**Background**

Makers of inspection and handling cells for small gears and machined parts want a six-axis jointed arm. It stands on the cell's table and carries a gripper or a gauging head between machine, tray and gauge. The controller is a separate cabinet that already exists.

**Goals**
- Carry 6 kg, tool included, with its mass centre up to 100 mm beyond the tool flange and 50 mm off the flange's axis.
- Bear 180 N at the flange (6 kg at 3 g).
- Reach 902 mm from the waist axis to the wrist centre.
- Axis speeds, waist to flange: 250, 267, 267, 352, 450 and 660°/s.
- Turn at least 150° each way at the waist, and also reach back over its own shoulder without turning.
- Repeat a position within ±0.03 mm.

**Constraints**
- 400 arms a year, at a making cost of €9,000 or less without the controller.
- Mass up to 70 kg.
- Below the waist joint, sockets included but cables apart, 300 × 340 mm of table. M8 screws hold it down.
- Supply from the controller: 200 V, motors rated 1,800 W together. The arm must hold its pose when power fails.
- Tool face to ISO 9409-1-31.5-4-M5. Two air lines and an eight-core 24 V signal line must reach the forearm.
- IP54: dust and coolant splashes.
- We mill, turn, grind, weld, paint and assemble. Within a day's drive are foundries of every kind, forges, extruders, sheet-metal shops, moulders of plastics and rubber, printing bureaus, platers, and dealers in drives, bearings and connectors.

## Design

**What the load asks of each axis**

I split the reach first. The shoulder axis stands 85 mm ahead of the waist and 350 mm up. The upper arm is 380 mm, the elbow offset 100 mm and the forearm 425 mm. Stretched out, that gives 85 + 380 + √(100² + 425²) = 902 mm. From wrist centre to tool face is another 85 mm.

The worst static case is the arm held out level, with the load's centre 100 mm beyond the flange and 50 mm off its axis. With estimated link masses, J2 carries 9.6×0.19 + 9×0.40 + 6×0.65 + 2×0.82 + 6×1.01 = 17 kg m, or 167 N m. J3 sees about 65 N m. The load's lever about J5 is √(185² + 50²) = 192 mm, so J4 and J5 each see 11.3 N m from it. J6 sees 59 N × 0.05 m = 2.9 N m. J1 carries no weight, only inertia: about 15 kg m² stretched out.

**Gears without backlash**

At 902 mm, 0.03 mm is 7 seconds of arc. A planetary gearhead with 3 minutes of backlash would let the wrist move 0.8 mm. So all six axes get strain wave reducers, bought with their own crossed roller output bearings, which saves separate main bearings and their seats.

| Axis | Motor | Total ratio | Rated / peak, N m | Motor speed, rpm |
|---|---|---|---|---|
| J1 | 400 W | 100 | 95 / 300 | 4,170 |
| J2 | 750 W | 100 | 178 / 400 | 4,450 |
| J3 | 400 W | 100 | 87 / 170 | 4,450 |
| J4 | 100 W | 80 | 19 / 56 | 4,690 |
| J5 | 100 W | 60 | 14 / 23 | 4,500 |
| J6 | 50 W | 50 | 4.8 / 12 | 5,500 |

The motors add up to 1,800 W. Each has a brake that closes when power fails. At J1, 300 N m over 15 kg m² is 20 rad/s², so full speed takes about 0.2 s. Sharing motor sizes between J1 and J3, and between J4 and J5, keeps down the kinds we buy.

**Getting the forearm past the upper arm**

A forked upper arm would hold the elbow from both sides and be stiffer, but the forearm could not swing through it. I put the whole upper arm on one side. The elbow then turns from −129° to +166°, and its flank passes the arm's swell with 4 mm between the faces. The forearm stays in the plane of the waist axis.

A one-sided arm is twisted by its load, so its section matters more than its weight. Between the hubs it is a closed box with 8 mm walls, and the cable channel lies on top, outside the box. At the narrow end even the flat part of the box encloses about 90 × 21 mm: J = 4A²t/s = 4×1,890²×8/222 ≈ 515,000 mm⁴. The same wall slit open gives 222×8³/3 ≈ 38,000 mm⁴.

At J2 eight M10 screws on a 55 mm circle pass 400 N m to the arm. That is 1.8 kN each. At a friction of 0.15 it needs 12 kN of preload, which puts 114 MPa under the 16 mm heads.

**Where the motors go**

A J1 motor on the waist axis would block the only sheltered way for the cables. It therefore stands upright in the base, 80 mm beside the axis, and drives a hollow reducer by toothed belt. The 20 mm harness passes a 29 mm acetal tube. J4 is built alike, with its motor low in the elbow's tail.

J2 and J3 have their motors on the axis under domed covers. Their motor plates are notched round eight of the reducer's twelve screws at J2 and five of ten at J3, so motor, plate and wave generator draw out while the joint stays bolted; the arm is propped first.

At J5 a motor behind the reducer would stand at least 151 mm out from the forearm's centre line. Laid across the forearm 115 mm back, with a belt, it keeps the side cover to 87 mm. J6 is small enough to ride in the wrist.

**Cables through five joints**

J1 and J4 twist their harness through the bore. J2 and J3 have no free bore, so there the harness rolls as a U in a ring chamber 121 mm long round the reducer, between smooth acetal liners. At J5 a thin loop rolls on an acetal sheet and winds on a drum that turns with the wrist. Three harnesses part at plugs under covers. Air and hand signals come out on top of the forearm, and an earth wire runs from link to link as far as the wrist.

**Castings, mouldings and sheet**

Milling the upper arm from solid would start with a block of at least 166 × 541 × 119 mm, 29 kg, and could not give a closed box in one piece. High-pressure die casting cannot hold the sand core that the box needs. The cost aim and 400 a year point to A356 sand castings for base, shoulder, upper arm, elbow, neck, fork and wrist body. They are drafted 1.2° and carry 2.5 mm of stock on the main machined faces.

The covers need deep screw wells and true sealing rims, which thermoforming gives poorly. I mould them in PC-ABS, 2.5 mm thick. If a simple mould costs €10,000 and serves five years, that is €5 a cover. Nitrile sponge 1.5 mm thick is squeezed to 1 mm under them, and hard rings round the screws set the gap. Face seals close the turning gaps from J1 to J5; J6 has none beyond its reducer.

Motor plates, shafts and the flange are steel, since they carry pilots, threads and keys. Hatches and brackets are laser-cut sheet.

**Stops and order of assembly**

Urethane-faced stops back the software limits of J1 to J3; J4 to J6 have the software limits alone. At J1 a 16 mm pin runs in a groove 118 mm from the axis and takes 300/0.118 = 2.5 kN when the motor leans on it. At full speed the stretched arm brings ½×15×4.36² = 143 J, or about 36 kN on average if only the sleeve's 4 mm of urethane gives way. The stops of all three axes, with their cast seats, must be sized for such a blow and tested at full speed and load; thicker buffers may cost a few degrees of travel.

The drives are built on the bench. The shoulder with its reducer is lowered onto the base and screwed from inside, then the J1 motor goes in from below. The J2 drive, the upper arm and the elbow with its forearm follow. The lower and upper harnesses are laid while their ring chambers are open. Then the covers close, and the tool goes on last. A hatch in one side of the base gives a way to the J1 belt with the arm bolted down.

**Check against the brief**

Stopping the arm at full speed is missed: the stops in the model that follows are not yet resized for such a blow, and that holds up its release. For each of the three axes the buffer's stroke, the force that it leaves and the strength of the cast seat have still to be worked out.

- Payload: met at rest on every axis but J2. J2 is tightest, at 167 of 178 N m, and rests on estimated masses, so the links and their mass centres must still be checked on the scales.
- 180 N at the flange: met as a short peak, above the rated torques of J1, J2, J3 and J5. Pushed sideways, J1 needs 180×0.99 = 178 of 300 N m. J2 needs 180×0.90 + 108 = 270 of 400 N m, J3 about 123 of 170 and J5 15.3 of 23. With the load's centre 100 mm further out, 3 g would ask 33 N m of J5, so the controller has yet to be set to limit the load's acceleration square to its lever about J5, gravity included, to 1.8 g. That asks 1.8×11.3 = 20 N m and leaves 3 N m for the wrist itself. Full waist speed stays within it with the wrist straight: stretched out, the load pulls outward at 4.36²×1.09 = 21 m/s², but only on the 50 mm, and with its weight that asks 6×21×0.05 + 59×0.185 = 17 N m. With the wrist bent up, the pull acts on 185 mm and asks 6×4.36²×0.95×0.185 + 59×0.05 = 23 N m, J5's whole peak. Full shoulder speed asks as much there: 6×4.66²×0.82×0.185 + 59×0.05 = 23 N m. Both are misses: J5 needs a stronger drive, or the buyer must be asked to allow a slower waist and shoulder in such poses.
- Reach: met, 902 mm.
- Speeds: met by ratio, but missed at the waist and shoulder with the full load on a bent wrist, as above. The motors are bought for 6,000 rpm, and the table asks 5,500 at most.
- Waist and overhead reach: met, ±170° where 150° is asked, and 129° back from straight up the arm.
- Repeatability: to be tested.
- Cost: not costed; parts and labour must be priced against the €9,000 before release. Sand castings, shared motors and catalogue reducers serve it.
- Mass: met, 60 of 70 kg by estimate.
- Table room: met, 262 × 295 of 300 × 340 mm with the cable clip and sockets.
- M8 fixing: met, four screws.
- Supply: met, 1,800 W at 200 V.
- Holding: met, every axis has a brake bought for its load. At the motors J2 asks 167/100 = 1.7 of 2.4 N m, J3 65/100 = 0.65 of 1.2 and J5 11.3/60 = 0.19 of 0.3; J4 and J6 ask less than J5.
- Tool face, air and signals: met, with four M5 on a 31.5 mm circle, two air lines and eight cores.
- IP54: to be tested, but J6 first needs a sealed reducer or a lip seal at the flange; the model has neither yet.

Some weak spots remain. The harness loops at J1 and J3 bend tighter than I would like at the ends of travel, so harnesses are wearing parts. This is still open: their bend radii must be checked against the cable and hose makers' limits, and longer loops or thinner lines fitted if they fall short. The J1 motor comes out only from below, with the arm off its table. After a stop is hit at speed, its pads are changed and the axis is set again. With a gauging head whose lines hang outside, J6 has to stay within ±180°.

design.py (build123d, millimetres) builds the pieces and their assembly, and ends with product, the parts list, where each made piece names the folder of its shop programs. Its other words: bodies: what moves as one, the first standing still; joins: how the copies of a body hold; joints: a tree, each at 0 in the pose drawn; couples: gears, screws, belts and cables; order: each copy with the way it comes from, and how far; show: about six seconds of the product at work; stands: false if it is held, hung or bolted down; mounted: what a wall, door or bench holds; yearly: how many are made in a year; spec: the ratings, loads, sizes and flows of such a product; drives: what moves each axis; tools: tool points with their payload; harnesses: wires and cables with their ends, holds and runs, cut to length. Part 1 of 5:

FILE: design.py
"""Six-axis industrial arm, 6 kg, 902 mm reach."""

import math
from collections import namedtuple
from functools import cache

from build123d import *
from build123d.topology import SkipClean


X, Y, Z = Vector(1, 0, 0), Vector(0, 1, 0), Vector(0, 0, 1)
CUT, KEEP = Mode.SUBTRACT, Mode.INTERSECT
FAR = 600

# A machined seat from its mouth inward; lead: chamfer at the mouth.
Bore = namedtuple("Bore", "mouth out d depth lead", defaults=[0])
# kind: "clear" (through), "drill" (blind), "tap" (blind), "tap through", "ream" (blind) or "ream through".
Holes = namedtuple("Holes", "points out d depth kind", defaults=["clear"])
# A face groove for an O-ring of that bore.
Groove = namedtuple("Groove", "mouth out bore")
Motor = namedtuple("Motor", "watts frame pilot pcd screw screws flange shaft reach key stator brake encoder plug amps grams")
CupUnit = namedtuple("CupUnit", "size ratio od flange pcd screws screw body length pitch teeth race face out_pcd out_screws out_screw spigot hole floor grams")
HollowUnit = namedtuple("HollowUnit", "size ratio od pcd screws screw pilot pilot_pcd pilot_screws spline ring length pitch shaft bore stub grams")
Bracket = namedtuple("Bracket", "height width sheet web reach")
Pulley = namedtuple("Pulley", "teeth bore width hub hub_length set_screw")
# radius and eye: the outside and the hole of its floor; screws: their angles from the middle of its notch.
Liner = namedtuple("Liner", "radius eye screw_radius screws")


def polar(r, degrees):
    return r * math.cos(math.radians(degrees)), r * math.sin(math.radians(degrees))


def side(r, degrees, y=0.0, centre=(0, 0)):
    """A point round an axis that lies along y; the angle rises from +x toward +z."""
    x, z = polar(r, degrees)
    return Vector(centre[0] + x, y, centre[1] + z)


def circle_of(centre, axis, pcd, count, first=0.0):
    u, v = (Y, Z) if axis.X else (X, Z) if axis.Y else (X, Y)
    return [Vector(centre) + u * a + v * b for a, b in (polar(pcd / 2, first + 360 * k / count) for k in range(count))]


def on_side(y, spots):
    return [Vector(x, y, z) for x, z in spots]


def oblong(x0, x1, z0, z1, r):
    """The corners (x, z, radius) of a rounded rectangle."""
    return [(x0 + r, z0 + r, r), (x1 - r, z0 + r, r), (x1 - r, z1 - r, r), (x0 + r, z1 - r, r)]


# ---------------------------------------------------------------- axes
SHOULDER_OFFSET, SHOULDER_HEIGHT, UPPER_ARM, ELBOW_OFFSET, FOREARM, WRIST = 85, 350, 380, 100, 425, 85
POSE = {"J1": 90, "J2": 8, "J3": 82, "J4": 0, "J5": 90, "J6": 0}
LIMITS = {"J1": (-170, 170), "J2": (-92, 135), "J3": (-129, 166), "J4": (-160, 160), "J5": (-120, 120), "J6": (-360, 360)}
J2_CENTRE, J3_CENTRE = (SHOULDER_OFFSET, SHOULDER_HEIGHT), (0, UPPER_ARM)

# ---------------------------------------------------------------- shop sizes
DRAFT, STOCK, LEAD, FIT, TIGHT, COVER_WALL, WELL_FLOOR, GASKET = 1.2, 2.5, 0.5, 0.04, 0.008, 2.5, 3, 1
COVER_ROOT = 1.5  # radius where a cover's walls meet in an inside corner
FOAM = 1.5  # the gaskets' sheet, squeezed by a third to GASKET
CORD, CORD_GROOVE, CORD_DEPTH = 1.5, 2, 1.15  # NBR O-rings in face grooves: squeezed 23 %, filling 77 %
PITCH = {3: 0.5, 4: 0.7, 5: 0.8, 6: 1, 8: 1.25, 10: 1.5, 12: 1, 16: 1.5}  # M12 and M16 are fine
CLEAR = {3: 3.4, 4: 4.5, 5: 5.5, 6: 6.6, 8: 9, 10: 11}
COARSE = {4: 4.8}  # ISO 273 coarse, for the shrinkage of a long moulding
HEAD = {3: 5.5, 4: 7, 5: 8.5, 6: 10, 8: 13, 10: 16}

# ---------------------------------------------------------------- drives
# Motors have the usual 40, 60 and 80 faces. Reducers have the outer sizes of catalogue units
MOTOR_750 = Motor(750, 80, 70, 90, 6, 4, 8, 19, 40, 6, 82, 30, 18, "Mini-Fit 2x3", 4.7, 3900)
MOTOR_400 = Motor(400, 60, 50, 70, 5, 4, 7, 14, 30, 5, 68, 28, 17, "Micro-Fit 2x3", 2.6, 2100)
MOTOR_100 = Motor(100, 40, 30, 46, 4, 2, 5, 8, 25, 3, 54, 25, 16, "JST PA 6", 0.8, 860)
MOTOR_50 = Motor(50, 40, 30, 46, 4, 2, 5, 8, 25, 0, 41, 25, 16, "JST PA 6", 0.8, 650)
MOTOR_RPM, BRAKE_HOLD = 6000, {MOTOR_750: 2.4, MOTOR_400: 1.2, MOTOR_100: 0.3, MOTOR_50: 0.3}  # the least to buy: top speed, and N m that each brake holds
SOCKET = 6  # how far a motor's sockets stand out
SHAFT_SEALS, MOTOR_NOSE = {8: (8, 16, 5), 14: (14, 28, 7), 19: (19, 35, 7)}, 2.5  # radial lip seals: shaft, seat, width
# Each grease room is closed by O-rings at its spline, round its motor's pilot (not at J5) and round the centre hole of its output
MOTOR_RINGS, OUTPUT_RINGS = {MOTOR_750: 73, MOTOR_400: 53, MOTOR_50: 33}, {32: 33, 25: 24, 17: 14, 14: 18}  # bores, by motor and by reducer size
J1_UNIT = HollowUnit(32, 80, 142, 132, 12, 5, 115, 100, 12, 20, 44, 52, 80, 45, 36, 30, 4500)
J2_UNIT = CupUnit(32, 100, 138, 12, 125, 12, 6, 113, 50, 80, (3, 17), 96, 78, 55, 8, 10, 104, 26, 31, 3200)
J3_UNIT = CupUnit(25, 100, 107, 10, 96, 10, 5, 86, 40, 63, (3, 14), 74, 58, 42, 8, 8, 80, 20, 24, 1500)
J4_UNIT = HollowUnit(20, 50, 90, 84, 12, 3, 75, 62, 8, 16, 34, 40, 50, 32, 25, 26, 1380)
J5_UNIT = CupUnit(17, 50, 79, 6, 71, 6, 4, 63, 26, 43, (8, 13), 53, 38, 27, 6, 4, 53, 10, 17, 560)
J6_UNIT = CupUnit(14, 50, 74, 6, 67, 8, 3, 60, 25, 35, (3, 9), 47, 54, 47, 6, 3, 53, 15, 16, 520)
J2_PLATE, J3_PLATE, J6_PLATE, SPIGOT = 14, 12, 7, 2
J1_PLATE, WRIST_PLATE, J5_PLATE = 6, 5, 4
OUTPUT_Y = 55  # output faces of the J2 and J3 reducers
BELT_PITCH, PITCH_LINE, BELT_BACK, PULLEY_FLANGE = 5, 0.57, 1.7, 1.5
GROOVE_RADIUS, GROOVE_DEPTH, GROOVE_MOUTH, TIP_RADIUS = 1.6, 2.2, 4.16, 0.45  # HTD 5M
J1_MOTOR_PULLEY, J1_PULLEY = Pulley(32, 14, 16.5, 0, 0, 4), Pulley(40, 45, 16.5, 60, 23, 5)
WRIST_MOTOR_PULLEY, J4_PULLEY, J5_PULLEY = Pulley(20, 8, 10.5, 20, 6.5, 3), Pulley(32, 32, 10.5, 44, 25.5, 4), Pulley(24, 8, 10.5, 0, 0, 3)
J1_CENTRES, J1_MOTOR_ANGLE, J1_MOTOR_Z, J1_BELT_Z, J1_BELT_WIDTH = 80, 135, 121, 131, 15
J4_CENTRES, J4_MOTOR_ANGLE, J4_MOTOR_X = 49, 242, 0
J5_CENTRES, J4_BELT_OUT, J5_BELT_OUT, WRIST_BELT_WIDTH = 115, 12, 14, 9
CAM_D, CAM_THROW, CAM_HEIGHT = 9, 1, 8.5  # the eccentrics that push the J4 and J5 motor plates along their slots
J1_PILLARS = [(-32, -45), (-32, 45)]  # from the motor: outward, across
J4_MOTOR_Y, J4_MOTOR_Z = polar(J4_CENTRES, J4_MOTOR_ANGLE)[0], ELBOW_OFFSET + polar(J4_CENTRES, J4_MOTOR_ANGLE)[1]
J5_MOTOR_X = FOREARM - J5_CENTRES
SEAL_DEPTH, LINK_GAP = 4, 2
STOP_D, STOP_HEIGHT, STOP_THREAD, STOP_STUD, STOP_Y, STOP_LEAD = 20, 13, 10, 9, 70, 15.5  # J3; STOP_LEAD: degrees from the lug, at the axis limit, to its stop
STOP_FLAT = STOP_D / 2 + 1
TIE, STAY, NECK_STAY = Bracket(8, 10, 1.5, 9, 20), Bracket(50, 16, 3, 12, 26), Bracket(36, 12, 2, 10, 22)
# The harness rolls in a ring chamber round J2 and another round J3. Two acetal cups line each, one screwed to either link
CHAMBER_LENGTH, LINER_GAP, LINER_WALL, LINER_FLOOR, LINER_CORNER, LINER_DRAFT, LINER_NOTCH = 121, 2, 2, 2.5, 8, 0.6, (110, 26)  # notch: degrees, depth
SUNK_HEAD, LINER_SINK = 6.72, 0.2  # the heads of its M3 countersunk screws lie under the floor
J2_LINER, J3_LINER = Liner(73.5, 57, 62, (90, 180, 270)), Liner(65.7, 47, 52.5, (90, 162, 270))
LINER_LENGTH = (CHAMBER_LENGTH - LINER_GAP) / 2


def liner_seat(centre, y, out, notch):
    return Plane(side(0, 0, y, centre), side(1, notch), out)


def liner_holes(seat, liner):
    return Holes([seat.from_local_coords(polar(liner.screw_radius, a)) for a in liner.screws], seat.z_dir, 3, 7.5, "tap")


# Mastering: a pin passes from link to link at J1 = 0, J2 = 0, J3 = 90 and J5 = 0, a key drops into two grooves at J4 = 0, and a jig joins the flange's dowel to the wrist at J6 = 0
ZERO_PIN, WRIST_ZERO_PIN, ZERO_EAR = 8, 4, 9

# ---------------------------------------------------------------- base
BASE_TOP, BASE_WALL, BASE_ROOF, FOOT = 218, 10, 201, 20
BASE_PLAN = [(-57, -44, 60), (57, -44, 60), (93, 84, 24), (-93, 84, 24)]
BASE_INSIDE = [(x - math.copysign(5, x), y, r - BASE_WALL) for x, y, r in BASE_PLAN]  # thicker at the sides
FOOT_PLAN = oblong(-128, 128, -122, 132, 10)
DATUM_FRONT, DATUM_SIDE = -120, -126  # the two machined edges of the foot
GRIP_HALF, GRIP_HEIGHT, GRIP_BACK = 68, 10, -110
BOX_HALF, BOX_HEIGHT, BOX_BACK = 96, 112, 150  # connector box
DECK_UNDER, DECK_TOP, DECK_SINK = 158, 172, 5
BOTTOM_RECESS, BOTTOM_SHEET, PANEL_SHEET = 8, 4, 2
BOTTOM_Z = BOTTOM_RECESS - GASKET - BOTTOM_SHEET
HATCH_X, HATCH_SIZE, HATCH_WINDOW = 118, (82, 92), (64, 74)
BATTERY_HATCH = Plane((HATCH_X, 46, 72), Y, X)
BELT_HATCH = Plane((-HATCH_X, 4, 112), -Y, -X)  # way to the J1 belt and its clamp screws
HATCHES = BATTERY_HATCH, BELT_HATCH
FOOT_HOLES = Holes([Vector(s * x, y, 0) for x, y in ((80, -110), (112, 119)) for s in (-1, 1)], -Z, CLEAR[8], FOOT)
J1_WELL = Bore(Vector(0, 0, BASE_TOP), Z, 150, BASE_TOP - BASE_ROOF + 1)
J1_SEAL_SEAT = Bore(Vector(0, 0, BASE_TOP), Z, 160, SEAL_DEPTH, LEAD)
J1_SEAT = Bore(Vector(0, 0, DECK_TOP + 4), Z, J1_UNIT.pilot, 4, LEAD)
DECK_BORE = Bore(Vector(0, 0, DECK_TOP), Z, 80, DECK_TOP - DECK_UNDER + STOCK)
DECK_FACE = Bore(Vector(0, 0, DECK_UNDER - STOCK), -Z, 148, STOCK)
DECK_HOLES = Holes(circle_of((0, 0, DECK_TOP), Z, J1_UNIT.pilot_pcd, J1_UNIT.pilot_screws, 15), Z, CLEAR[5], DECK_TOP - DECK_UNDER - DECK_SINK)
# The deck's screws are sunk, and a way milled over the motor's pulley lets the J1 belt be lifted off it
DECK_SINKS = [Bore(Vector(p.X, p.Y, DECK_UNDER), -Z, 9.5, DECK_SINK) for p in DECK_HOLES.points]
BELT_WAY, BELT_WAY_ROOF = [(0, 0, 31.5), (*polar(J1_CENTRES, J1_MOTOR_ANGLE), 31.5)], DECK_UNDER + DECK_SINK
PILLAR_HOLES = Holes([Vector(J1_CENTRES + u, v, DECK_UNDER).rotate(Axis.Z, J1_MOTOR_ANGLE) for u, v in J1_PILLARS], -Z, 6, 18, "tap through")
BOTTOM_HOLES = Holes([Vector(s * x, y, BOTTOM_RECESS) for x, y in ((40, -99), (112, -30), (112, 70), (76, 103)) for s in (-1, 1)], -Z, 4, 8.5, "tap")
PANEL_HOLES = Holes(on_side(BOX_BACK, [(s * x, z) for x, rows in ((BOX_HALF - 9, (12, 56, 100)), (29, (10, 102))) for z in rows for s in (-1, 1)]), Y, 4, 9, "tap")
HATCH_SPOTS = [(y, z) for y in (-35, 35) for z in (-40, 40)]
HATCH_HOLES, BELT_HATCH_HOLES = (Holes([hatch.from_local_coords(p) for p in HATCH_SPOTS], hatch.z_dir, 4, 7.5, "tap") for hatch in HATCHES)
INSPECTION_HOLE = Holes([Vector(*BASE_PLAN[1][:2], 196) + Vector(*polar(56, -45))], Vector(*polar(1, -45)), 8, 15, "tap through")
INDEX_LUG, INDEX_UNDER = oblong(-6, 13, -9, 9, 3), 206  # stands out from under the turntable's rim, over the inspection plug
INDEX_SEAT = Plane((INSPECTION_HOLE.points[0].X, INSPECTION_HOLE.points[0].Y, INDEX_UNDER), INSPECTION_HOLE.out, Z)
# The J1 stop is a hardened pin in a urethane sleeve, which stands in the base and runs in a groove under the turntable
J1_STOP_RADIUS, J1_STOP_ANGLE, J1_STOP_PIN, J1_STOP_SLEEVE, J1_GROOVE, J1_GROOVE_DEPTH = 118, 42, (16, 45), (24, 10), 26, 9
J1_GROOVE_ENDS = (J1_STOP_ANGLE + POSE["J1"] - LIMITS["J1"][1] - 0.5, J1_STOP_ANGLE + POSE["J1"] - LIMITS["J1"][0] + 0.5)
J1_STOP_HOLE = Holes([Vector(*polar(J1_STOP_RADIUS, J1_STOP_ANGLE), BASE_TOP)], Z, J1_STOP_PIN[0], J1_STOP_PIN[1] - J1_STOP_SLEEVE[1], "ream")
J1_ZERO_RADIUS, J1_ZERO_ANGLE = 118, 232
BASE_ZERO_HOLE = Holes([Vector(*polar(J1_ZERO_RADIUS, J1_ZERO_ANGLE - POSE["J1"]), BASE_TOP)], Z, ZERO_PIN, 10, "ream")
JACK_RADIUS, JACK_ASIDE = 144, 6.4  # the screw that draws the J1 motor plate outward, through the rear corner
JACK_FACE = Bore(Vector(JACK_RADIUS + 3, JACK_ASIDE, J1_MOTOR_Z + J1_PLATE / 2).rotate(Axis.Z, J1_MOTOR_ANGLE), X.rotate(Axis.Z, J1_MOTOR_ANGLE), 8, 3)
JACK_HOLE = Holes([JACK_FACE.mouth - JACK_FACE.out * JACK_FACE.depth], JACK_FACE.out, CLEAR[3], 13)
PANEL_SOCKETS, PANEL_SOCKET_D, SOCKET_FLAT, PANEL_AIR = [(-40, 68), (40, 68)], 40, 19, [(-14, 32), (14, 32)]
# Three clinch studs in the panel: one inward for the protective earth, and two outward for the bonding lead and for its clip
CLIP_BORE, CLIP_WALL, CLIP_WIDTH, CLIP_REACH = 5.4, 1.2, 9, 9
PANEL_EARTH, PANEL_BONDING = (-62, 25), (-38, 23)
PANEL_CLIP = (-76, PANEL_BONDING[1] + CLIP_REACH)
FOOT_CLIP_HOLE = Holes([Vector(FOOT_PLAN[1][0] + FOOT_PLAN[1][2], 55, -STOCK) + side(16, 90 + DRAFT)], side(1, DRAFT), 4, 7, "tap")
# The battery board lies on a tray that draws out with the side plate
BOARD_SIZE, BOARD_CORNER, BOARD_THICKNESS, BOARD_SPACER, SPACER_STUD = (96, 56), 4, 1.6, 8, 4
TRAY_LENGTH, TRAY_FLANGE, TRAY_SHEET, TRAY_DROP, TRAY_STUDS = 106, 32, 2, 31, [(-16, 24), (16, 24)]
BOARD_X, BOARD_PLUG = BOARD_SIZE[0] / 2 - TRAY_LENGTH, (-43, 0)
CELL_ROWS, CELL_PLUS, CELL_PEGS = (-18, 0, 18), -18, [(2.75, 6), (49.25, -6)]  # holders for three AA cells
BOARD_HOLES = [(x, y) for x in (-43, 43) for y in (-23, 23)]

# ---------------------------------------------------------------- shoulder
TABLE_UNDER, TABLE_RADIUS, TABLE_RIM, TABLE_CROWN = BASE_TOP + LINK_GAP, 137, 238, 246
SHOULDER_RADIUS, SHOULDER_WALL, SHOULDER_NEAR, SHOULDER_FLOOR = 85, 8, -75, 242
HOUSING_FAR, BARREL_END = 58, 82
SHOULDER_SIDE = [(-93, 236, 12), (48, 236, 12), (72, 252, -12), (*J2_CENTRE, SHOULDER_RADIUS), (-80, 332, 25)]
J2_FLANGE_Y = OUTPUT_Y - J2_UNIT.length + J2_UNIT.flange
J2_BULKHEAD = 16
J1_OUTPUT_SEAT = Bore(Vector(0, 0, TABLE_UNDER), -Z, J1_UNIT.od, 4, LEAD)
J1_OUTPUT_Z = DECK_TOP + J1_UNIT.length
J1_TUBE_SEAT = Bore(Vector(0, 0, J1_OUTPUT_Z), -Z, 68, 6, LEAD)
J1_CABLE_BORE = Bore(Vector(0, 0, J1_OUTPUT_Z + J1_TUBE_SEAT.depth), -Z, 44, 13)
J1_OUTPUT_HOLES = Holes(circle_of((0, 0, J1_OUTPUT_Z), Z, J1_UNIT.pcd, J1_UNIT.screws, 15), -Z, 5, 10.5, "tap")
J2_FACE = Bore(side(0, 0, J2_FLANGE_Y - STOCK, J2_CENTRE), -Y, J2_UNIT.od + 1, STOCK)
J2_WAY = Bore(side(0, 0, SHOULDER_NEAR, J2_CENTRE), -Y, J2_UNIT.od + 5, 22)  # milled past the cover's bosses, for the drive to go in
J2_SEAT = Bore(side(0, 0, J2_FLANGE_Y, J2_CENTRE), -Y, J2_UNIT.body, J2_BULKHEAD, LEAD)
J2_SEAL_SEAT = Bore(side(0, 0, BARREL_END, J2_CENTRE), Y, J1_SEAL_SEAT.d, SEAL_DEPTH, LEAD)
J2_HOLES = Holes(circle_of(side(0, 0, J2_FLANGE_Y + J2_BULKHEAD, J2_CENTRE), Y, J2_UNIT.pcd, J2_UNIT.screws), Y, 6, J2_BULKHEAD, "tap through")
SHOULDER_LINER_SEAT = liner_seat(J2_CENTRE, J2_FLANGE_Y + J2_BULKHEAD, Y, 105)
SHOULDER_LINER_HOLES = liner_holes(SHOULDER_LINER_SEAT, J2_LINER)
SHOULDER_COVER_HOLES = Holes([*(side(76, a, SHOULDER_NEAR, J2_CENTRE) for a in (8, 105, 258)), *on_side(SHOULDER_NEAR, [(-88, 345), (-36, 274), (-70, 274)])], -Y, 4, 9, "tap")
SHOULDER_COVER = [  # y, then the corners round the motor, at the tail and under the tail
    (SHOULDER_NEAR, [(*J2_CENTRE, 83), (-80, 332, 23), (-76, 292, 26)]),
    (-85, [(*J2_CENTRE, 82.5), (-76, 333, 21), (-68, 296, 26)]),
    (-93, [(*J2_CENTRE, 81.5), (-54, 338, 19), (-22, 312, 29)]),
    (-103, [(*J2_CENTRE, 79), (-38, 341, 18), (8, 323, 31)]),
    (-120, [(*J2_CENTRE, 73), (-26, 344, 16), (18, 329, 30)]),
    (-138, [(*J2_CENTRE, 63), (-14, 346, 14), (27, 335, 28)]),
    (-147, [(*J2_CENTRE, 56), (-7, 347, 12), (32, 338, 26)]),
    (-150, [(*J2_CENTRE, 49), (-4, 347, 8), (34, 339, 22)]),
]
REAR_X, REAR_Y, REAR_Z, REAR_SIZE, REAR_COVER_HEIGHT = -107, -8, 292, (92, 72), 12  # service opening
REAR_SPOTS = [(y, z) for y in (-38, 38) for z in (-28, 28)]
REAR_HOLES = Holes([Vector(REAR_X, REAR_Y + y, REAR_Z + z) for y, z in REAR_SPOTS], -X, 4, 7.5, "tap")
TABLE_ZERO_HOLE = Holes([Vector(*polar(J1_ZERO_RADIUS, J1_ZERO_ANGLE), TABLE_UNDER + J1_GROOVE_DEPTH)], -Z, ZERO_PIN, 12, "ream through")
SHOULDER_EARTH_HOLE = Holes([Vector(-44, 42, 326)], -Y, 4, 8, "tap")

# ---------------------------------------------------------------- upper arm (origin on J2, z toward J3)
# Between its hubs the arm is a closed box; the cable channel lies on the box's outer wall, under the cover
ARM_INNER, ARM_PARTING, ARM_FLOOR, ARM_OUTER, ARM_WALL, ARM_RAIL = BARREL_END + LINK_GAP, 90, 114, 160, 8, 13
ARM_CROWN, CROWN_EDGE, CROWN_LEDGE, CHAMBER_CORNERS, TIE_PAD = 172, 10, 7, (5, 8), 17  # each hub's web stands up into the cover as a crown
LOWER_HUB, UPPER_HUB, HUB_SKIRT, BOSS_RIM = 83, 78, 8, 13
ARM_SIDE = [(0, 0, LOWER_HUB), (105, 83, -50), (99, 297, -50), (*J3_CENTRE, UPPER_HUB), (-99, 297, -50), (-105, 83, -50)]
ARM_SWELL = [
    (88, [(0, 147, 50), (0, 240, 46)]),
    (76, [(0, 147, 46), (0, 240, 43)]),
    (66, [(0, 143, 36), (0, 242, 34)]),
    (62, [(0, 136, 22), (0, 246, 20)]),
]
ARM_CORE_HOLES, ARM_BOSS_FLOOR, ARM_COVER_HEIGHT, ARM_COVER_EDGE = (158, 222), 14, 19, 18
ARM_WINDOWS = [[(47, 44, 11), (10, 96, 22), (8, 62, 6)], [(10, 288, 22), (43, 340, 11), (6, 325, 6)]]  # cable ways from the ring chambers
CROWN_GAPS = [[(47, 43, 8), (76, 48, 8), (30, 76, 8)], [(30, 310, 8), (72, 338, 8), (43, 341, 8)]]  # they open the windows out to the crowns' rims
TRANSPORT_HOLES = Holes(on_side(ARM_SWELL[-1][0], [(-8, 144), (6, 128)]), -Y, 10, 11, "tap through")  # for the shipping brace
ARM_EAR = [(-58, 52, 14), (-59, 74, 10)]  # cast where the back edge leaves the lower hub
ARM_HUBS = [((0, 0), LOWER_HUB, J2_UNIT), (J3_CENTRE, UPPER_HUB, J3_UNIT)]
ARM_PILOTS = [Bore(side(0, 0, OUTPUT_Y - 2, c), -Y, u.face, 2, LEAD) for c, _, u in ARM_HUBS]
ARM_GROOVES = [Groove(side(0, 0, OUTPUT_Y, c), -Y, OUTPUT_RINGS[u.size]) for c, _, u in ARM_HUBS]
ARM_POCKETS = [Bore(side(0, 0, OUTPUT_Y + ARM_BOSS_FLOOR + STOCK, c), Y, u.out_pcd + HEAD[u.out_screw] + 2, STOCK) for c, _, u in ARM_HUBS]
ARM_HOLES = [Holes(circle_of(side(0, 0, OUTPUT_Y, c), Y, u.out_pcd, u.out_screws), -Y, CLEAR[u.out_screw], ARM_BOSS_FLOOR) for c, _, u in ARM_HUBS]
ARM_COVER_HOLES = Holes(on_side(ARM_OUTER, [(s * x, z) for x, z in ((44, 135), (41, 255)) for s in (-1, 1)]), Y, 4, 8.5, "tap")
CROWN_HOLES = ARM_COVER_HOLES._replace(points=on_side(ARM_CROWN, [(s * x, z) for x, z in ((46, -30), (42, UPPER_ARM + 27)) for s in (-1, 1)]))
ARM_EARTH_HOLE = Holes([Vector(-28, ARM_FLOOR, UPPER_ARM / 2 + z) for z in (-82, 84)], Y, 4, ARM_WALL, "tap through")
UNION_SIZE, UNION_PITCH = (26, 30, 12), 14  # twin union of the air lines
UNION_HOLE = Holes([Vector(21, ARM_FLOOR, UPPER_ARM / 2 + z) for z in (-8, 8)], Y, 3, ARM_WALL, "tap through")
ARM_ZERO_HOLES = Holes([side(r + ZERO_EAR, a, ARM_FLOOR, c) for (c, r, _), a in zip(ARM_HUBS, (195, 160))], Y, ZERO_PIN, ARM_FLOOR - ARM_PARTING + 2, "ream through")
SHOULDER_ZERO_HOLE, ELBOW_ZERO_HOLE = (Holes([Vector(p.X + x, HOUSING_FAR, p.Z + z)], Y, ZERO_PIN, 8, "ream") for p, (x, z) in zip(ARM_ZERO_HOLES.points, (J2_CENTRE, (0, -UPPER_ARM))))
# J2 stop: a horn cast on the lower hub meets urethane pads on two lugs cast on the shoulder, a degree past each limit
HORN_ANGLE, HORN_HALF, HORN_RADII, HORN_Y = 231, 13, (87, 100), (HOUSING_FAR + 3, 126)
PAD_SIZE, PAD_RADIUS, PAD_STEM, J2_LUG_Y = (20, 11, 8), 90.5, (5, 8), (52, 80)
J2_STOPS = [(HORN_ANGLE - limit + s * (HORN_HALF + 1), s) for limit, s in zip(LIMITS["J2"], (1, -1))]  # angle of the pad's face, and the sense in which its lug lies behind it
PAD_HOLES = [Holes([side(PAD_RADIUS, a, STOP_Y, J2_CENTRE) + side(PAD_SIZE[2], a + 90 * s)], side(1, a - 90 * s), PAD_STEM[0], PAD_STEM[1] + 1, "drill") for a, s in J2_STOPS]
# J3 stop: a steel lug, dowelled and screwed to the upper hub
LUG_WIDTH, LUG_THICK, LUG_FROM, LUG_TO, LUG_DOWEL, LUG_SCREWS, LUG_SINK = 20, 12, 63, 131, 92, (105, 121), 8
LUG_SEAT, LUG_RADIUS, LUG_ANGLE = LUG_TO + 4 - LUG_SCREWS[0], UPPER_HUB + 1.5, 25
LUG_HOLES = Holes([side(LUG_RADIUS, LUG_ANGLE, y, J3_CENTRE) for y in LUG_SCREWS], side(1, LUG_ANGLE), 8, 11, "tap through")
LUG_DOWEL_HOLE = Holes([side(LUG_RADIUS, LUG_ANGLE, LUG_DOWEL, J3_CENTRE)], LUG_HOLES.out, 8, 11, "ream through")

# ---------------------------------------------------------------- elbow (origin on J3, x along the forearm)
ELBOW_RADIUS, ELBOW_WALL, ELBOW_NEAR, ELBOW_PARTING, ELBOW_EDGE, ELBOW_SEAM, ELBOW_FRONT = 78, 7, -56, 36, 14, 5, 85
ELBOW_SIDE = [(0, 0, ELBOW_RADIUS), (73, 42, -5), (105, 65, 18), (105, 135, 18), (-92, 113, 40), (-140, 95, 26), (-126, 56, 40), (-48, -32, 45)]
ELBOW_BULGE = [
    (-46, [(0, 0, 71), (-126, 47, 22), (-45, -29, 39)]),
    (-62, [(0, 0, 69), (-116, 45, 20), (-43, -28, 38)]),
    (-85, [(-1, -2, 64), (-95, 38, 17), (-38, -25, 36)]),
    (-108, [(-3, -5, 57), (-73, 31, 14), (-32, -22, 33)]),
    (-117, [(-4, -6, 52), (-65, 28, 13), (-29, -20, 31)]),
    (-120, [(-4, -6, 46), (-62, 27, 9), (-28, -20, 25)]),
]
J3_FLANGE_Y = OUTPUT_Y - J3_UNIT.length + J3_UNIT.flange
J3_BULKHEAD, J3_CHAMBER, J3_MOTOR_ROOM, J4_DECK_BACK, J4_DECK = 12, 67, 70, 40, 50
ELBOW_COVER_SEAT = Bore(Vector(0, ELBOW_NEAR, 0), -Y, 143, 3)
ELBOW_COVER_Y, ELBOW_PILLAR_Y = ELBOW_NEAR + ELBOW_COVER_SEAT.depth - GASKET, -46
SEAM_FLOOR, SEAM_ENDS = J3_FLANGE_Y - STOCK - 1, ((-100, -58), (79, 180))  # the seam face stops short of the bulkhead, and runs out to the rim beside it
J3_FACE = Bore(Vector(0, J3_FLANGE_Y - STOCK, 0), -Y, J3_UNIT.od + 1, STOCK)
J3_SEAT = Bore(Vector(0, J3_FLANGE_Y, 0), -Y, J3_UNIT.body, J3_BULKHEAD, LEAD)
J3_SEAL_SEAT = Bore(Vector(0, BARREL_END, 0), Y, 148, SEAL_DEPTH, LEAD)
J3_HOLES = Holes(circle_of((0, J3_FLANGE_Y + J3_BULKHEAD, 0), Y, J3_UNIT.pcd, J3_UNIT.screws), Y, 5, J3_BULKHEAD, "tap through")
ELBOW_LINER_SEAT = liner_seat((0, 0), J3_FLANGE_Y + J3_BULKHEAD, Y, 252)
ELBOW_LINER_HOLES = liner_holes(ELBOW_LINER_SEAT, J3_LINER)
# The far ends of both chambers, in the upper arm's frame
ARM_WEBS = [seat.origin.Y + CHAMBER_LENGTH for seat in (SHOULDER_LINER_SEAT, ELBOW_LINER_SEAT)]
ARM_LINER_SEATS = [liner_seat(c, y, -Y, notch) for (c, _, _), y, notch in zip(ARM_HUBS, ARM_WEBS, (85, 275))]
ARM_LINER_HOLES = [liner_holes(seat, liner) for seat, liner in zip(ARM_LINER_SEATS, (J2_LINER, J3_LINER))]
J3_STOP_HOLES = [Holes([side(ELBOW_RADIUS - 2, a, STOP_Y)], side(1, a), STOP_THREAD, STOP_STUD + 1, "tap through") for a in (LUG_ANGLE + LIMITS["J3"][0] - 90 - STOP_LEAD, LUG_ANGLE + LIMITS["J3"][1] - 90 + STOP_LEAD)]
J4_WELL = Bore(Vector(ELBOW_FRONT, 0, ELBOW_OFFSET), X, 93, ELBOW_FRONT - J4_DECK - 3)
J4_SEAL_SEAT = Bore(J4_WELL.mouth, X, 98, SEAL_DEPTH, LEAD)
J4_SEAT = Bore(Vector(J4_DECK + 3, 0, ELBOW_OFFSET), X, J4_UNIT.pilot, 3, LEAD)
J4_DECK_BORE = Bore(Vector(J4_DECK, 0, ELBOW_OFFSET), X, 55, J4_DECK - J4_DECK_BACK + STOCK)
J4_DECK_FACE = Bore(Vector(J4_DECK_BACK - STOCK, 0, ELBOW_OFFSET), -X, 70, STOCK)
J4_HOLES = Holes(circle_of(J4_DECK_BORE.mouth, X, J4_UNIT.pilot_pcd, J4_UNIT.pilot_screws, 22.5), X, CLEAR[3], J4_DECK - J4_DECK_BACK)
J4_PLATE_HOLES = Holes([Vector(J4_MOTOR_X + WRIST_PLATE, y, z) for y, z in ((-44, 86), (-36, 131))], -X, 5, 11, "tap")
ELBOW_COVER_HOLES = Holes([side(62, a, ELBOW_COVER_Y + GASKET) for a in (-42, 74)], -Y, 4, 7.2, "tap")
ELBOW_PILLAR_HOLES = Holes(on_side(ELBOW_PARTING, [(-66, -55), (-143, 47)]), -Y, 5, 10, "tap")
# A screw through the far wall draws the cover's top seam shut, by an ear with an insert just inside its rim
RIM_EAR, RIM_EAR_D, RIM_EAR_LENGTH, RIM_WEB, RIM_INSERT = Vector(-90, ELBOW_PARTING, 143), 10, 14, 2, (4, 5, 8)
RIM_SINK = Bore(Vector(RIM_EAR.X, HOUSING_FAR, RIM_EAR.Z), Y, HEAD[4] + 1, 8)
RIM_HOLE = Holes([RIM_EAR], -Y, CLEAR[4], HOUSING_FAR - RIM_SINK.depth - ELBOW_PARTING)
BEHIND_EAR = (RIM_EAR.X - RIM_EAR_LENGTH, ELBOW_SEAM - 3), (-FAR, RIM_EAR.Y - RIM_EAR_LENGTH), (RIM_EAR.Z - RIM_EAR_D / 2 - 2, FAR)
ELBOW_BOSSES = [*ELBOW_PILLAR_HOLES.points, RIM_EAR]
FITTING_HOLES = Holes(on_side(ELBOW_NEAR, [(60, 111), (60, 72)]), -Y, 6, 24, "tap through")
UNDER_HOLE = Holes([side(ELBOW_RADIUS, -72, 31)], side(1, -72), 8, 13, "tap")  # spare thread for a fitting, blanked by a screw
# Seat and thread for a DIN 580 M10 lifting eye, over the mass centre when the upper arm stands upright and the forearm level
EYE_FACE = Bore(Vector(22, 15, 154), Z, 26, 3)
EYE_HOLE = Holes([EYE_FACE.mouth - Z * EYE_FACE.depth], Z, 10, 21, "tap through")
ZERO_GROOVE, ZERO_GROOVE_FLOOR = oblong(ELBOW_FRONT - 11, ELBOW_FRONT + LINK_GAP + 11, 33, 39, 2.5), 47  # across the J4 seam; its floor from J4
ELBOW_EARTH_HOLE = Holes([Vector(-118, HOUSING_FAR - ELBOW_WALL, 70)], -Y, 4, ELBOW_WALL, "tap through")

# ---------------------------------------------------------------- forearm (origin over J3, x along J4)
NECK_BACK, NECK_FRONT, FOREARM_HALF_WIDTH, FOREARM_HALF_HEIGHT, FOREARM_EDGE, FOREARM_WALL = ELBOW_FRONT + LINK_GAP, 200, 54, 51, 10, 7
NECK_END_WALL, FORK_END_WALL = 13, 14
J4_OUTPUT_X = J4_DECK + J4_UNIT.length
J4_OUTPUT_SEAT = Bore(Vector(NECK_BACK, 0, 0), -X, J4_UNIT.od, 3, LEAD)
NECK_HATCH = Plane((144, FOREARM_HALF_WIDTH - GASKET - PANEL_SHEET, 0), Z, Y)  # way to the tie, the unions and the fork's screws
NECK_RECESS, NECK_WINDOW = oblong(-42, 42, -47, 47, 6.5), oblong(-30, 30, -33, 33, 12)
NECK_HATCH_HOLES = Holes([NECK_HATCH.from_local_coords(p) for p in HATCH_SPOTS], Y, 4, 7.5, "tap")
J4_OUTPUT_HOLES = Holes(circle_of((J4_OUTPUT_X, 0, 0), X, J4_UNIT.pcd, J4_UNIT.screws, 15), -X, 3, 8, "tap")
NECK_FACE = Bore(Vector(NECK_FRONT - NECK_END_WALL - 1, 0, 0), -X, 66, STOCK + 1)
NECK_HOLES = Holes(circle_of((NECK_FRONT + 3, 0, 0), X, 54, 6), X, CLEAR[5], NECK_END_WALL - STOCK + 3)
NECK_DOWEL = Holes([Vector(NECK_FRONT, 32, -32)], X, 5, 6, "ream")
FORK_DOWEL = NECK_DOWEL._replace(out=-X)
FORK_PILOT = Bore(Vector(NECK_FRONT, 0, 0), -X, 68, 3.5, LEAD)
NECK_SPIGOT = FORK_PILOT.d - 0.1
FORK_HOLES = Holes(circle_of((NECK_FRONT + 3.5, 0, 0), X, 54, 6), -X, 5, FORK_END_WALL - 3.5, "tap through")
FORK_TIP, FORK_CROTCH, FORK_GAP, FORK_SIDE, FORK_STEP = 50, 345, 40.5, 50, 224
FORK_WINDOW = oblong(244, 334, -32, 32, 8)
FORK_COVER = [(233, -38, 8), (FOREARM, 0, 46.5), (233, 38, 8)]
FORK_COVER_SPOTS = [(x, z) for x in (232, 362) for z in (-39.5, 39.5)]
FORK_COVER_FLANGE, FORK_COVER_RISE, CABLE_COVER_HEIGHT, BELT_COVER_HEIGHT, HUMP_END, HUMP_HEIGHT, HUMP_ROOT = 3, 238, 19, 36, 338, 25, 2
CABLE_COVER_HOLES = Holes(on_side(-FORK_SIDE, [*FORK_COVER_SPOTS[:2], (348, -40), (348, 40), (FOREARM + 40, 0)]), -Y, 3, 7, "tap")
BELT_COVER_HOLES = Holes(on_side(FORK_SIDE, FORK_COVER_SPOTS), Y, 3, 7, "tap")
CHEEK = FORK_SIDE - FORK_GAP
J5_SEAT = Bore(Vector(FOREARM, FORK_SIDE, 0), Y, J5_UNIT.body, CHEEK, LEAD)
J5_HOLES = Holes(circle_of(J5_SEAT.mouth, Y, J5_UNIT.pcd, J5_UNIT.screws), Y, 4, CHEEK, "tap through")
J5_PLATE_HOLES = Holes(on_side(FORK_SIDE, [(343, -27), (343, 27)]), Y, 4, 8.5, "tap")
TRUNNION_SEAT = Bore(Vector(FOREARM, -FORK_SIDE, 0), -Y, 44, CHEEK, LEAD)
TRUNNION_PCD, TRUNNION_FLANGE = 52, 2.5
TRUNNION_HOLES = Holes(circle_of(TRUNNION_SEAT.mouth, Y, TRUNNION_PCD, 4, 45), -Y, 3, CHEEK, "tap through")
J5_ZERO_SPOT = (34, -7)
FORK_ZERO_HOLE = Holes([TRUNNION_SEAT.mouth + on_side(0, [J5_ZERO_SPOT])[0]], -Y, WRIST_ZERO_PIN, CHEEK, "ream through")
FORK_EARTH_HOLE = Holes(on_side(-FORK_SIDE, [(346, 8), (388, 30)]), -Y, 4, 6.5, "tap")
# The J5 loop glides on an acetal sheet over the window, inside a rib of the cover. The sheet's tail lies under the cover's rim
GLIDE_SHEET, GLIDE_TAIL, GLIDE_NOTCH = oblong(241, 336, -41, 41, 5), oblong(233, 350, -26, 22, 4), oblong(302, 360, -15, 14, 5)
GLIDE_HOLES = Holes(on_side(-FORK_SIDE, [(345, -20.5), (345, 18)]), -Y, 3, 6, "tap")
LOOP_RIB, LOOP_RIB_SIZE = [(300, 0, 35), (FOREARM, 0, 35)], (1.5, 11.5)
FOREARM_TOP = 49.5  # spot faces on the top
AIR_HOLES = Holes([Vector(175, y, FOREARM_TOP) for y in (-14, 14)], Z, 12, 9, "tap through")
HAND_HOLE = Holes([Vector(240, 0, FOREARM_TOP)], Z, 16, 8, "tap through")
STAY_HOLE = Holes([Vector(272, 0, FOREARM_TOP)], Z, 4, 8, "tap through")
AIR_FACES = [Bore(p + Z * 2, Z, 20, 2) for p in AIR_HOLES.points]
FORK_FACES = [Bore(h.points[0] + Z * 2, Z, 30, 2) for h in (HAND_HOLE, STAY_HOLE)]

# ---------------------------------------------------------------- wrist (origin on J5, x toward the flange)
WRIST_BACK, WRIST_FRONT, WRIST_HALF_WIDTH, WRIST_HALF_HEIGHT, WRIST_EDGE, WRIST_COVER_HEIGHT = -38, 45, 39, 43, 22, 28
J5_OUTPUT_Y = FORK_SIDE + J5_UNIT.flange - J5_UNIT.length
J5_POCKET = Bore(Vector(0, WRIST_HALF_WIDTH, 0), Y, 65, WRIST_HALF_WIDTH - J5_OUTPUT_Y - 2)
J5_OUTPUT_SEAT = Bore(Vector(0, J5_OUTPUT_Y + 2, 0), Y, J5_UNIT.face, 2, LEAD)
J5_OUTPUT_HOLES = Holes(circle_of((0, J5_OUTPUT_Y, 0), Y, J5_UNIT.out_pcd, J5_UNIT.out_screws), Y, CLEAR[4], 5)
J5_OUTPUT_GROOVE = Groove(Vector(0, J5_OUTPUT_Y, 0), Y, OUTPUT_RINGS[J5_UNIT.size])
J5_SEAL_TRACK = Bore(Vector(0, -WRIST_HALF_WIDTH, 0), -Y, 46, 0.5)
ALLOY_TIGHT = 0.028  # an N6 seat, as aluminium opens more than the ring when warm
J5_BEARING_SEAT = Bore(J5_SEAL_TRACK.mouth + Y * J5_SEAL_TRACK.depth, -Y, 37 - ALLOY_TIGHT, 7, LEAD)  # bearing 6805, with C3 clearance
J5_SEAL_SEAT, J5_SEAL_GROOVE = Bore(J5_OUTPUT_SEAT.mouth, Y, 60, 5), 6  # the lip runs on the end of the reducer's outer ring
J5_RELIEF = Bore(J5_BEARING_SEAT.mouth, -Y, 35, J5_BEARING_SEAT.depth + 0.5)
# The cable guide turns with the wrist: its stem lines the trunnion, and the harness winds on its drum under the fork's cover
GUIDE_SEAT = Plane(J5_RELIEF.mouth + Y * J5_RELIEF.depth, X, -Y)
GUIDE_STEM, GUIDE_EYE, GUIDE_DRUM, GUIDE_FLANGE, GUIDE_FLOOR, GUIDE_TOP, GUIDE_WALL = 19.2, 26, 48, 62, 25.5, 35.5, 1.5
GUIDE_GAP, GUIDE_TIE, GUIDE_TIE_SLOT, GUIDE_FOOT, GUIDE_EDGE = (58, 150), 45, (5, 2), (7, 6), 1  # its two lugs bear on the window's edge
GUIDE_WINDOW = [(GUIDE_EDGE - 3, -13, 3), (GUIDE_EDGE - 3, 13, 3), (-9.5, 8.5, 4), (-9.5, -8.5, 4)]
GUIDE_HOLE = Holes([GUIDE_SEAT.origin + X * 5], -Y, 3, 8.5, "tap through")
J5_ACCESS = [Bore(Vector(p.X, GUIDE_SEAT.origin.Y, p.Z), -Y, 7.5, p.Y - J5_OUTPUT_HOLES.depth - GUIDE_SEAT.origin.Y) for p in J5_OUTPUT_HOLES.points]  # down to the seats of the output screws
J6_SEAT = Bore(Vector(WRIST_FRONT, 0, 0), X, J6_UNIT.od, 2, LEAD)
J6_HOLES = Holes(circle_of((WRIST_FRONT - 2, 0, 0), X, J6_UNIT.pcd, J6_UNIT.screws, 22.5), X, 3, 8, "tap")
J5_ZERO_HOLE = Holes(on_side(-WRIST_HALF_WIDTH, [J5_ZERO_SPOT]), -Y, WRIST_ZERO_PIN, 5, "ream")
J6_ZERO_HOLE = Holes([Vector(WRIST_FRONT, 28, -31)], X, WRIST_ZERO_PIN, 6, "ream")
WRIST_EARTH_HOLE = Holes([Vector(WRIST_BACK, 28, 18)], -X, 4, 6.5, "tap")
WRIST_COVER_SPOTS = [(y, z) for y in (-28, 28) for z in (-31.5, 31.5)]
WRIST_COVER_HOLES = Holes([Vector(WRIST_BACK, y, z) for y, z in WRIST_COVER_SPOTS], -X, 3, 8, "tap")
WRIST_COVER = oblong(-WRIST_HALF_WIDTH, WRIST_HALF_WIDTH, 0.5 - WRIST_HALF_HEIGHT, WRIST_HALF_HEIGHT - 0.5, WRIST_EDGE)
FLANGE_D, FLANGE_RECESS, FLANGE_PCD, FLANGE_HEIGHT, FLANGE_FOOT = 40, 20, 31.5, 10, 4  # ISO 9409-1-31.5-4-M5
FLANGE_THREADS = Holes(circle_of((0, 0, FLANGE_HEIGHT), Z, FLANGE_PCD, 4, 45), Z, 5, FLANGE_HEIGHT, "tap through")
FLANGE_DOWEL = Holes([Vector(FLANGE_PCD / 2, 0, FLANGE_HEIGHT)], Z, 5, 6, "ream")
FLANGE_HOLES = Holes(circle_of((0, 0, FLANGE_FOOT), Z, J6_UNIT.out_pcd, J6_UNIT.out_screws), Z, CLEAR[3], FLANGE_FOOT)
FLANGE_SINKS = [Bore(p, Z, 6.2, 1.8) for p in FLANGE_HOLES.points]  # the heads lie under the foot's face, and leave the whole spigot free
FLANGE_GROOVE = Groove(Vector(), -Z, OUTPUT_RINGS[J6_UNIT.size])
ADAPTER_D, ADAPTER_HEIGHT, ADAPTER_SINK, PROBE_SIZE, PROBE_TIP = 44, 13, 5.5, (34, 34, 22), (18, 17)
ADAPTER_HOLES = Holes(circle_of((0, 0, ADAPTER_HEIGHT), Z, FLANGE_PCD, 4, 45), Z, CLEAR[5], ADAPTER_HEIGHT)
ADAPTER_SINKS = [Bore(p, Z, 9.5, ADAPTER_SINK) for p in ADAPTER_HOLES.points]
ADAPTER_DOWEL = Holes([Vector(FLANGE_PCD / 2, 0, 0)], -Z, 5, 6, "ream")


def seat_for_tie(point, along, up, bracket=TIE):
    """Where a tie bracket's screw stands, if its tongue is to lie over the point."""
    return Plane(Vector(point) - Vector(along) * bracket.reach, along, up)


# Tie brackets of the harness, each in its link's frame
J2_LOOP, J3_LOOP = 66, 56  # radii at which the harness lies in the two ring chambers
SHOULDER_TIES = [seat_for_tie((0, 20, 310), Z, -Y), seat_for_tie(side(J2_LOOP, 60, J2_FLANGE_Y + J2_BULKHEAD, J2_CENTRE), side(1, -30), Y)]
ARM_TIES = [seat_for_tie((22, ARM_FLOOR + TIE_PAD, 74), side(1, -52), Y), seat_for_tie((20, ARM_FLOOR + TIE_PAD, UPPER_ARM - 69), side(1, 55), Y)]
ELBOW_TIES = [seat_for_tie(side(J3_LOOP - 1, 275, J3_FLANGE_Y + J3_BULKHEAD), side(1, 185), Y), seat_for_tie((-74, HOUSING_FAR - ELBOW_WALL, -22), side(1, 130), -Y)]
NECK_TIE = seat_for_tie((142, -42, 0), -X, Y, NECK_STAY)
FORK_TIES = [seat_for_tie((342, -FORK_SIDE, 28.5), -X, -Y)]


def tie_holes(seats):
    return [Holes([s.origin], s.z_dir, 4, 5.5, "tap") for s in seats]


ARM_TIE_HOLES = Holes([s.origin for s in ARM_TIES], Y, 4, 8, "tap")
NECK_TIE_HOLE = Holes([NECK_TIE.origin], Y, 4, 7.5, "tap")


# ================================================================ features
def outline(corners, inset=0.0):
    """A face in XY, bounded by arcs round the corners (x, y, radius; negative where hollow) and the tangents between them."""
    corners = [(x, y, r - inset) for x, y, r in corners]
    normals = [math.atan2(b[1] - a[1], b[0] - a[0]) - math.acos((a[2] - b[2]) / math.dist(a[:2], b[:2])) for a, b in zip(corners, corners[1:] + corners[:1])]
    rim = lambda c, angle: (c[0] + c[2] * math.cos(angle), c[1] + c[2] * math.sin(angle))
    edges = []
    for k, corner in enumerate(corners):
        start, end = normals[k - 1], normals[k]
        sweep = (end - start) % math.tau - (math.tau if corner[2] < 0 else 0)
        edges.append(Edge.make_three_point_arc(rim(corner, start), rim(corner, start + sweep / 2), rim(corner, end)))
        edges.append(Edge.make_line(rim(corner, end), rim(corners[(k + 1) % len(corners)], end)))
    return Face(Wire(edges))

def mound(corners, height, edge=0.0, inset=0.0, draft=DRAFT):
    """The outline raised from z = 0 with draft, its top edge rounded."""
    with BuildPart() as part:
        extrude(outline(corners, inset), height, taper=draft)
        if edge:
            fillet(part.faces().sort_by(Axis.Z)[-1].edges(), edge)
    return part.part


def slab(corners, near, parting, far, edges=(0, 0), inset=0.0):
    """A body with that side view, from y = near to far, drafted both ways from the parting."""
    at = Plane.XZ.offset(-parting)
    with BuildPart() as part:
        add(at * mound(corners, parting - near, edges[0], inset))
        add(at * mound(corners, far - parting, edges[1], inset).mirror(Plane.XY))
    return part.part


def swell(rows, wall=0.0, sections=16):
    """A smooth body through side views (y, corners) that shrink toward -y; with a wall, the room inside it."""
    flat = [(y, *(v for corner in corners for v in corner)) for y, corners in rows]
    steps = [math.hypot(b[0] - a[0], max(abs(v - u) for u, v in zip(a[1:], b[1:])) / 2) for a, b in zip(flat, flat[1:])]
    rates = [[(v - u) / h for u, v in zip(a, b)] for a, b, h in zip(flat, flat[1:], steps)]
    slopes = [rates[0], *([2 * p * q / (p + q) if p * q > 0 else 0 for p, q in zip(a, b)] for a, b in zip(rates, rates[1:])), rates[-1]]
    wires = []
    for i in range(sections):
        s, k = i * sum(steps) / (sections - 1), 0
        while k < len(steps) - 1 and s > steps[k]:
            s, k = s - steps[k], k + 1
        t, h = s / steps[k], steps[k]
        y, *v = ((1 + 2 * t) * (1 - t) ** 2 * a + t * (1 - t) ** 2 * h * p + t * t * (3 - 2 * t) * b + t * t * (t - 1) * h * q for a, b, p, q in zip(flat[k], flat[k + 1], slopes[k], slopes[k + 1]))
        wires.append(Plane.XZ.offset(-y - wall) * outline(list(zip(v[::3], v[1::3], v[2::3])), wall).outer_wire())
    return Solid.make_loft(wires)


def blended(a, b, r):
    """Two bodies in one, with a fillet where they meet."""
    whole = a + b
    return whole.fillet(r, new_edges(a, b, combined=whole))


def turned(profile, at=Plane.XY, mode=Mode.ADD):
    """Revolves a profile of (radius, height) about the plane's z."""
    revolve(at * Face(Wire.make_polygon([(r, 0, z) for r, z in profile])), Axis(at.origin, at.z_dir), mode=mode)


def rod(start, way, d, length, mode=Mode.ADD, draft=0.0):
    turned([(0, 0), (d / 2, 0), (d / 2 - length * math.tan(math.radians(draft)), length), (0, length)], Plane(start, z_dir=way), mode)


def ring(inner, outer, z0, z1, mode=Mode.ADD):
    turned([(inner / 2, z0), (outer / 2, z0), (outer / 2, z1), (inner / 2, z1)], mode=mode)


def block(x=(-FAR, FAR), y=(-FAR, FAR), z=(-FAR, FAR), mode=Mode.ADD, at=Plane.XY, r=0.0):
    box = Solid.make_box(x[1] - x[0], y[1] - y[0], z[1] - z[0], Plane((x[0], y[0], z[0])))
    add(at * (box.fillet(r, box.edges()) if r else box), mode=mode)


def prism(corners, at, length, mode=Mode.ADD, inset=0.0):
    extrude(at * outline(corners, inset), length, dir=at.z_dir, mode=mode)


def across(corners, y0, y1, mode=Mode.ADD, inset=0.0):
    prism(corners, Plane.XZ.offset(-y1), y1 - y0, mode, inset)


def centred(size, r, at=(0, 0)):
    return oblong(at[0] - size[0] / 2, at[0] + size[0] / 2, at[1] - size[1] / 2, at[1] + size[1] / 2, r)


def bore(*seats):
    for s in seats:
        r = s.d / 2
        mouth = [(r, -s.lead), (r + s.lead, 0)] if s.lead else [(r, 0)]
        turned([(0, -s.depth), (r, -s.depth), *mouth, (0, 0)], Plane(s.mouth, z_dir=s.out), CUT)


def groove(*seats):
    for g in seats:
        r = g.bore / 2
        turned([(r, -CORD_DEPTH), (r + CORD_GROOVE, -CORD_DEPTH), (r + CORD_GROOVE, 0), (r, 0)], Plane(g.mouth, z_dir=g.out), CUT)


def pilot_of(holes):
    """Diameter and full depth of the drill that goes before a tap or reamer."""
    if holes.kind == "drill":
        return holes.d, holes.depth
    return (holes.d - 0.2, holes.depth + 1) if "ream" in holes.kind else (holes.d - PITCH[holes.d], holes.depth + 2 * PITCH[holes.d])


def drill(*patterns):
    tools = []
    for h in patterns:
        profile = [(0, 0.5), (h.d / 2, 0.5), (h.d / 2, -h.depth), (0, -h.depth)]
        if h.kind in ("tap", "ream"):
            d, depth = pilot_of(h)
            profile[3:] = [(d / 2, -h.depth), (d / 2, -depth), (0, -depth - d / 2 * math.tan(math.radians(20)))]
        tool = Solid.revolve(Face(Wire.make_polygon([(r, 0, z) for r, z in dict.fromkeys(profile)])), 360, Axis.Z)
        tools += [Plane(p, z_dir=h.out) * tool for p in h.points]
    add(tools, mode=CUT)


def bolt_circle(pcd, count, d, top, depth, first=0.0):
    return Holes(circle_of((0, 0, top), Z, pcd, count, first), Z, d, depth)


def stop_flats(patterns):
    for h in patterns:
        block(x=(-STOP_FLAT, 20), y=(-30, 30), z=(0, 10), at=Plane(h.points[0], Y, h.out), mode=CUT)


def sector(centre, radii, angles, r):
    """The corners of a block between two radii and two rays from the centre."""
    inner, outer = radii[0] + r, radii[1] - r
    spots = [side(at, angles[k] + (1 - 2 * k) * math.degrees(r / at), 0, centre) for at, k in ((inner, 0), (outer, 0), (outer, 1), (inner, 1))]
    return [(p.X, p.Z, r) for p in spots]


def zero_groove(j4_height):
    prism(ZERO_GROOVE, Plane.XY.offset(j4_height + ZERO_GROOVE_FLOOR), 10, CUT)


def screw_wells(points, out, d, clear=CLEAR):
    """The wells in a cover that take the heads of its screws, and the holes under them."""
    r, lean = HEAD[d] / 2 + 0.5, math.tan(math.radians(0.6))
    for p in points:
        turned([(0, -1), (clear[d] / 2, -1), (clear[d] / 2, WELL_FLOOR), (r, WELL_FLOOR), (r + 80 * lean, 80), (0, 80)], Plane(p, z_dir=out), CUT)


def screw_bosses(points, out, d):
    """Takes the bosses round the wells out of a cover's room."""
    for p in points:
        rod(p, out, HEAD[d] + 5.5, 80, CUT, draft=-0.6)


def pan_skin(corners, height, edge, spots, d, clear):
    with BuildPart() as skin:
        add(mound(corners, height, edge, draft=2))
        screw_wells(spots, Z, d, clear)
    return skin.part


def pan_room(corners, height, edge, spots, d):
    with BuildPart() as room:
        add(mound(corners, height - COVER_WALL, edge - COVER_WALL, COVER_WALL, draft=2))
        screw_bosses(spots, Z, d)
    return room.part


def screw_feet(points, out, d, clear=CLEAR):
    """The rings under a cover's screws, which pass its gasket and seat on the casting."""
    foot = Solid.make_cylinder(HEAD[d] / 2, GASKET) - Solid.make_cylinder(clear[d] / 2, GASKET)
    return [Plane(p, z_dir=-out) * foot for p in points]


def pan(corners, height, edge, spots, d, clear=CLEAR):
    return pan_skin(corners, height, edge, spots, d, clear), pan_room(corners, height, edge, spots, d), screw_feet(spots, Z, d, clear)


def moulding(skin, room, feet):
    with BuildPart() as part:
        add(skin)
        add(room, mode=CUT)
        add(feet)
    return part.part


def gasket(corners, width, spots, d):
    """Foam at its free thickness, drawn into the two faces that squeeze it."""
    with BuildSketch() as opening:
        add(outline(corners, width))
        with Locations(*spots):
            Circle(d + 3, mode=CUT)
    with BuildPart() as part:
        with BuildSketch(Plane.XY.offset((GASKET - FOAM) / 2)):
            add(outline(corners))
            add(opening.sketch, mode=CUT)
            with Locations(*spots):
                Circle(HEAD[d] / 2, mode=CUT)
        extrude(amount=FOAM)
    return part.part


# ================================================================ base
@cache
def base_skin():
    with BuildPart() as skin:
        with Locations((0, 0, -STOCK)):
            add(blended(mound(BASE_PLAN, BASE_TOP + 2 * STOCK, 5), mound(FOOT_PLAN, FOOT + STOCK, 3), 3))
            add(mound(oblong(-BOX_HALF, BOX_HALF, 60, BOX_BACK + 30, 10), BOX_HEIGHT + STOCK, 6))
            for hatch in HATCHES:
                x, y, z = hatch.origin - hatch.z_dir * 7.5
                add(mound(centred((24, HATCH_SIZE[0] + 10), 5, (x, y)), z + HATCH_SIZE[1] / 2 + 5, 2))
        prism(INDEX_LUG, INDEX_SEAT, BASE_TOP + STOCK - INDEX_UNDER)
    return skin.part


@cache
def base_room():
    with BuildPart() as room:
        with Locations((0, 0, -STOCK)):
            add(mound(BASE_INSIDE, BASE_ROOF + STOCK, 5))
        block(z=(DECK_UNDER - 10, DECK_TOP + 4), mode=CUT)
        with Locations((0, 0, -STOCK)):
            add(mound(BASE_INSIDE, DECK_UNDER, 5))
        rod((0, 0, DECK_UNDER - 5), Z, DECK_BORE.d - 2 * STOCK, 30)
        rod((0, 0, BASE_ROOF - 5), Z, J1_WELL.d - 2 * STOCK, BASE_TOP + STOCK - BASE_ROOF + 5)
        across(oblong(16 - BOX_HALF, BOX_HALF - 16, 17, BOX_HEIGHT - 17, 8), 80, BOX_BACK + 10)
        rod(J1_STOP_HOLE.points[0] + Vector(4, 4), -Z, 48, BASE_TOP - DECK_TOP, CUT)
        for hatch in HATCHES:
            prism(centred(HATCH_WINDOW, 6), hatch.offset(-23), 32)
    return room.part


def make_base():
    with BuildPart() as part:
        add(base_skin())
        add(base_room(), mode=CUT)
        block((DATUM_SIDE, FAR), (DATUM_FRONT, BOX_BACK), (0, BASE_TOP), KEEP)
        block(x=(HATCH_X, FAR), z=(FOOT + 3, FAR), mode=CUT)
        block(x=(-FAR, -HATCH_X), z=(FOOT + 3, FAR), mode=CUT)
        prism(BASE_PLAN, Plane.XY, BOTTOM_RECESS, CUT, inset=-1)
        prism(oblong(-GRIP_HALF, GRIP_HALF, GRIP_BACK - 30, GRIP_BACK, 8), Plane.XY, GRIP_HEIGHT, CUT)
        bore(J1_WELL, J1_SEAL_SEAT, J1_SEAT, DECK_BORE, DECK_FACE, *DECK_SINKS, JACK_FACE)
        prism(BELT_WAY, Plane.XY.offset(BELT_WAY_ROOF), -DECK_SINK - STOCK, CUT)
        drill(FOOT_HOLES, DECK_HOLES, PILLAR_HOLES, BOTTOM_HOLES, PANEL_HOLES, HATCH_HOLES, BELT_HATCH_HOLES, INSPECTION_HOLE, J1_STOP_HOLE, BASE_ZERO_HOLE, JACK_HOLE, FOOT_CLIP_HOLE)
    return part.part


BOTTOM_SPOTS = [(p.X, p.Y) for p in BOTTOM_HOLES.points]
STANDOFF_HOLES = Holes([Vector(BOARD_X + x, y, TRAY_SHEET) for x, y in BOARD_HOLES], Z, 3, TRAY_SHEET, "tap through")
BASE_STAY = seat_for_tie((0, 58, BOTTOM_Z + BOTTOM_SHEET), Y, Z, STAY)
BASE_STAY_HOLE = Holes([Vector(BASE_STAY.origin.X, BASE_STAY.origin.Y, BOTTOM_SHEET)], Z, 4, BOTTOM_SHEET, "tap through")
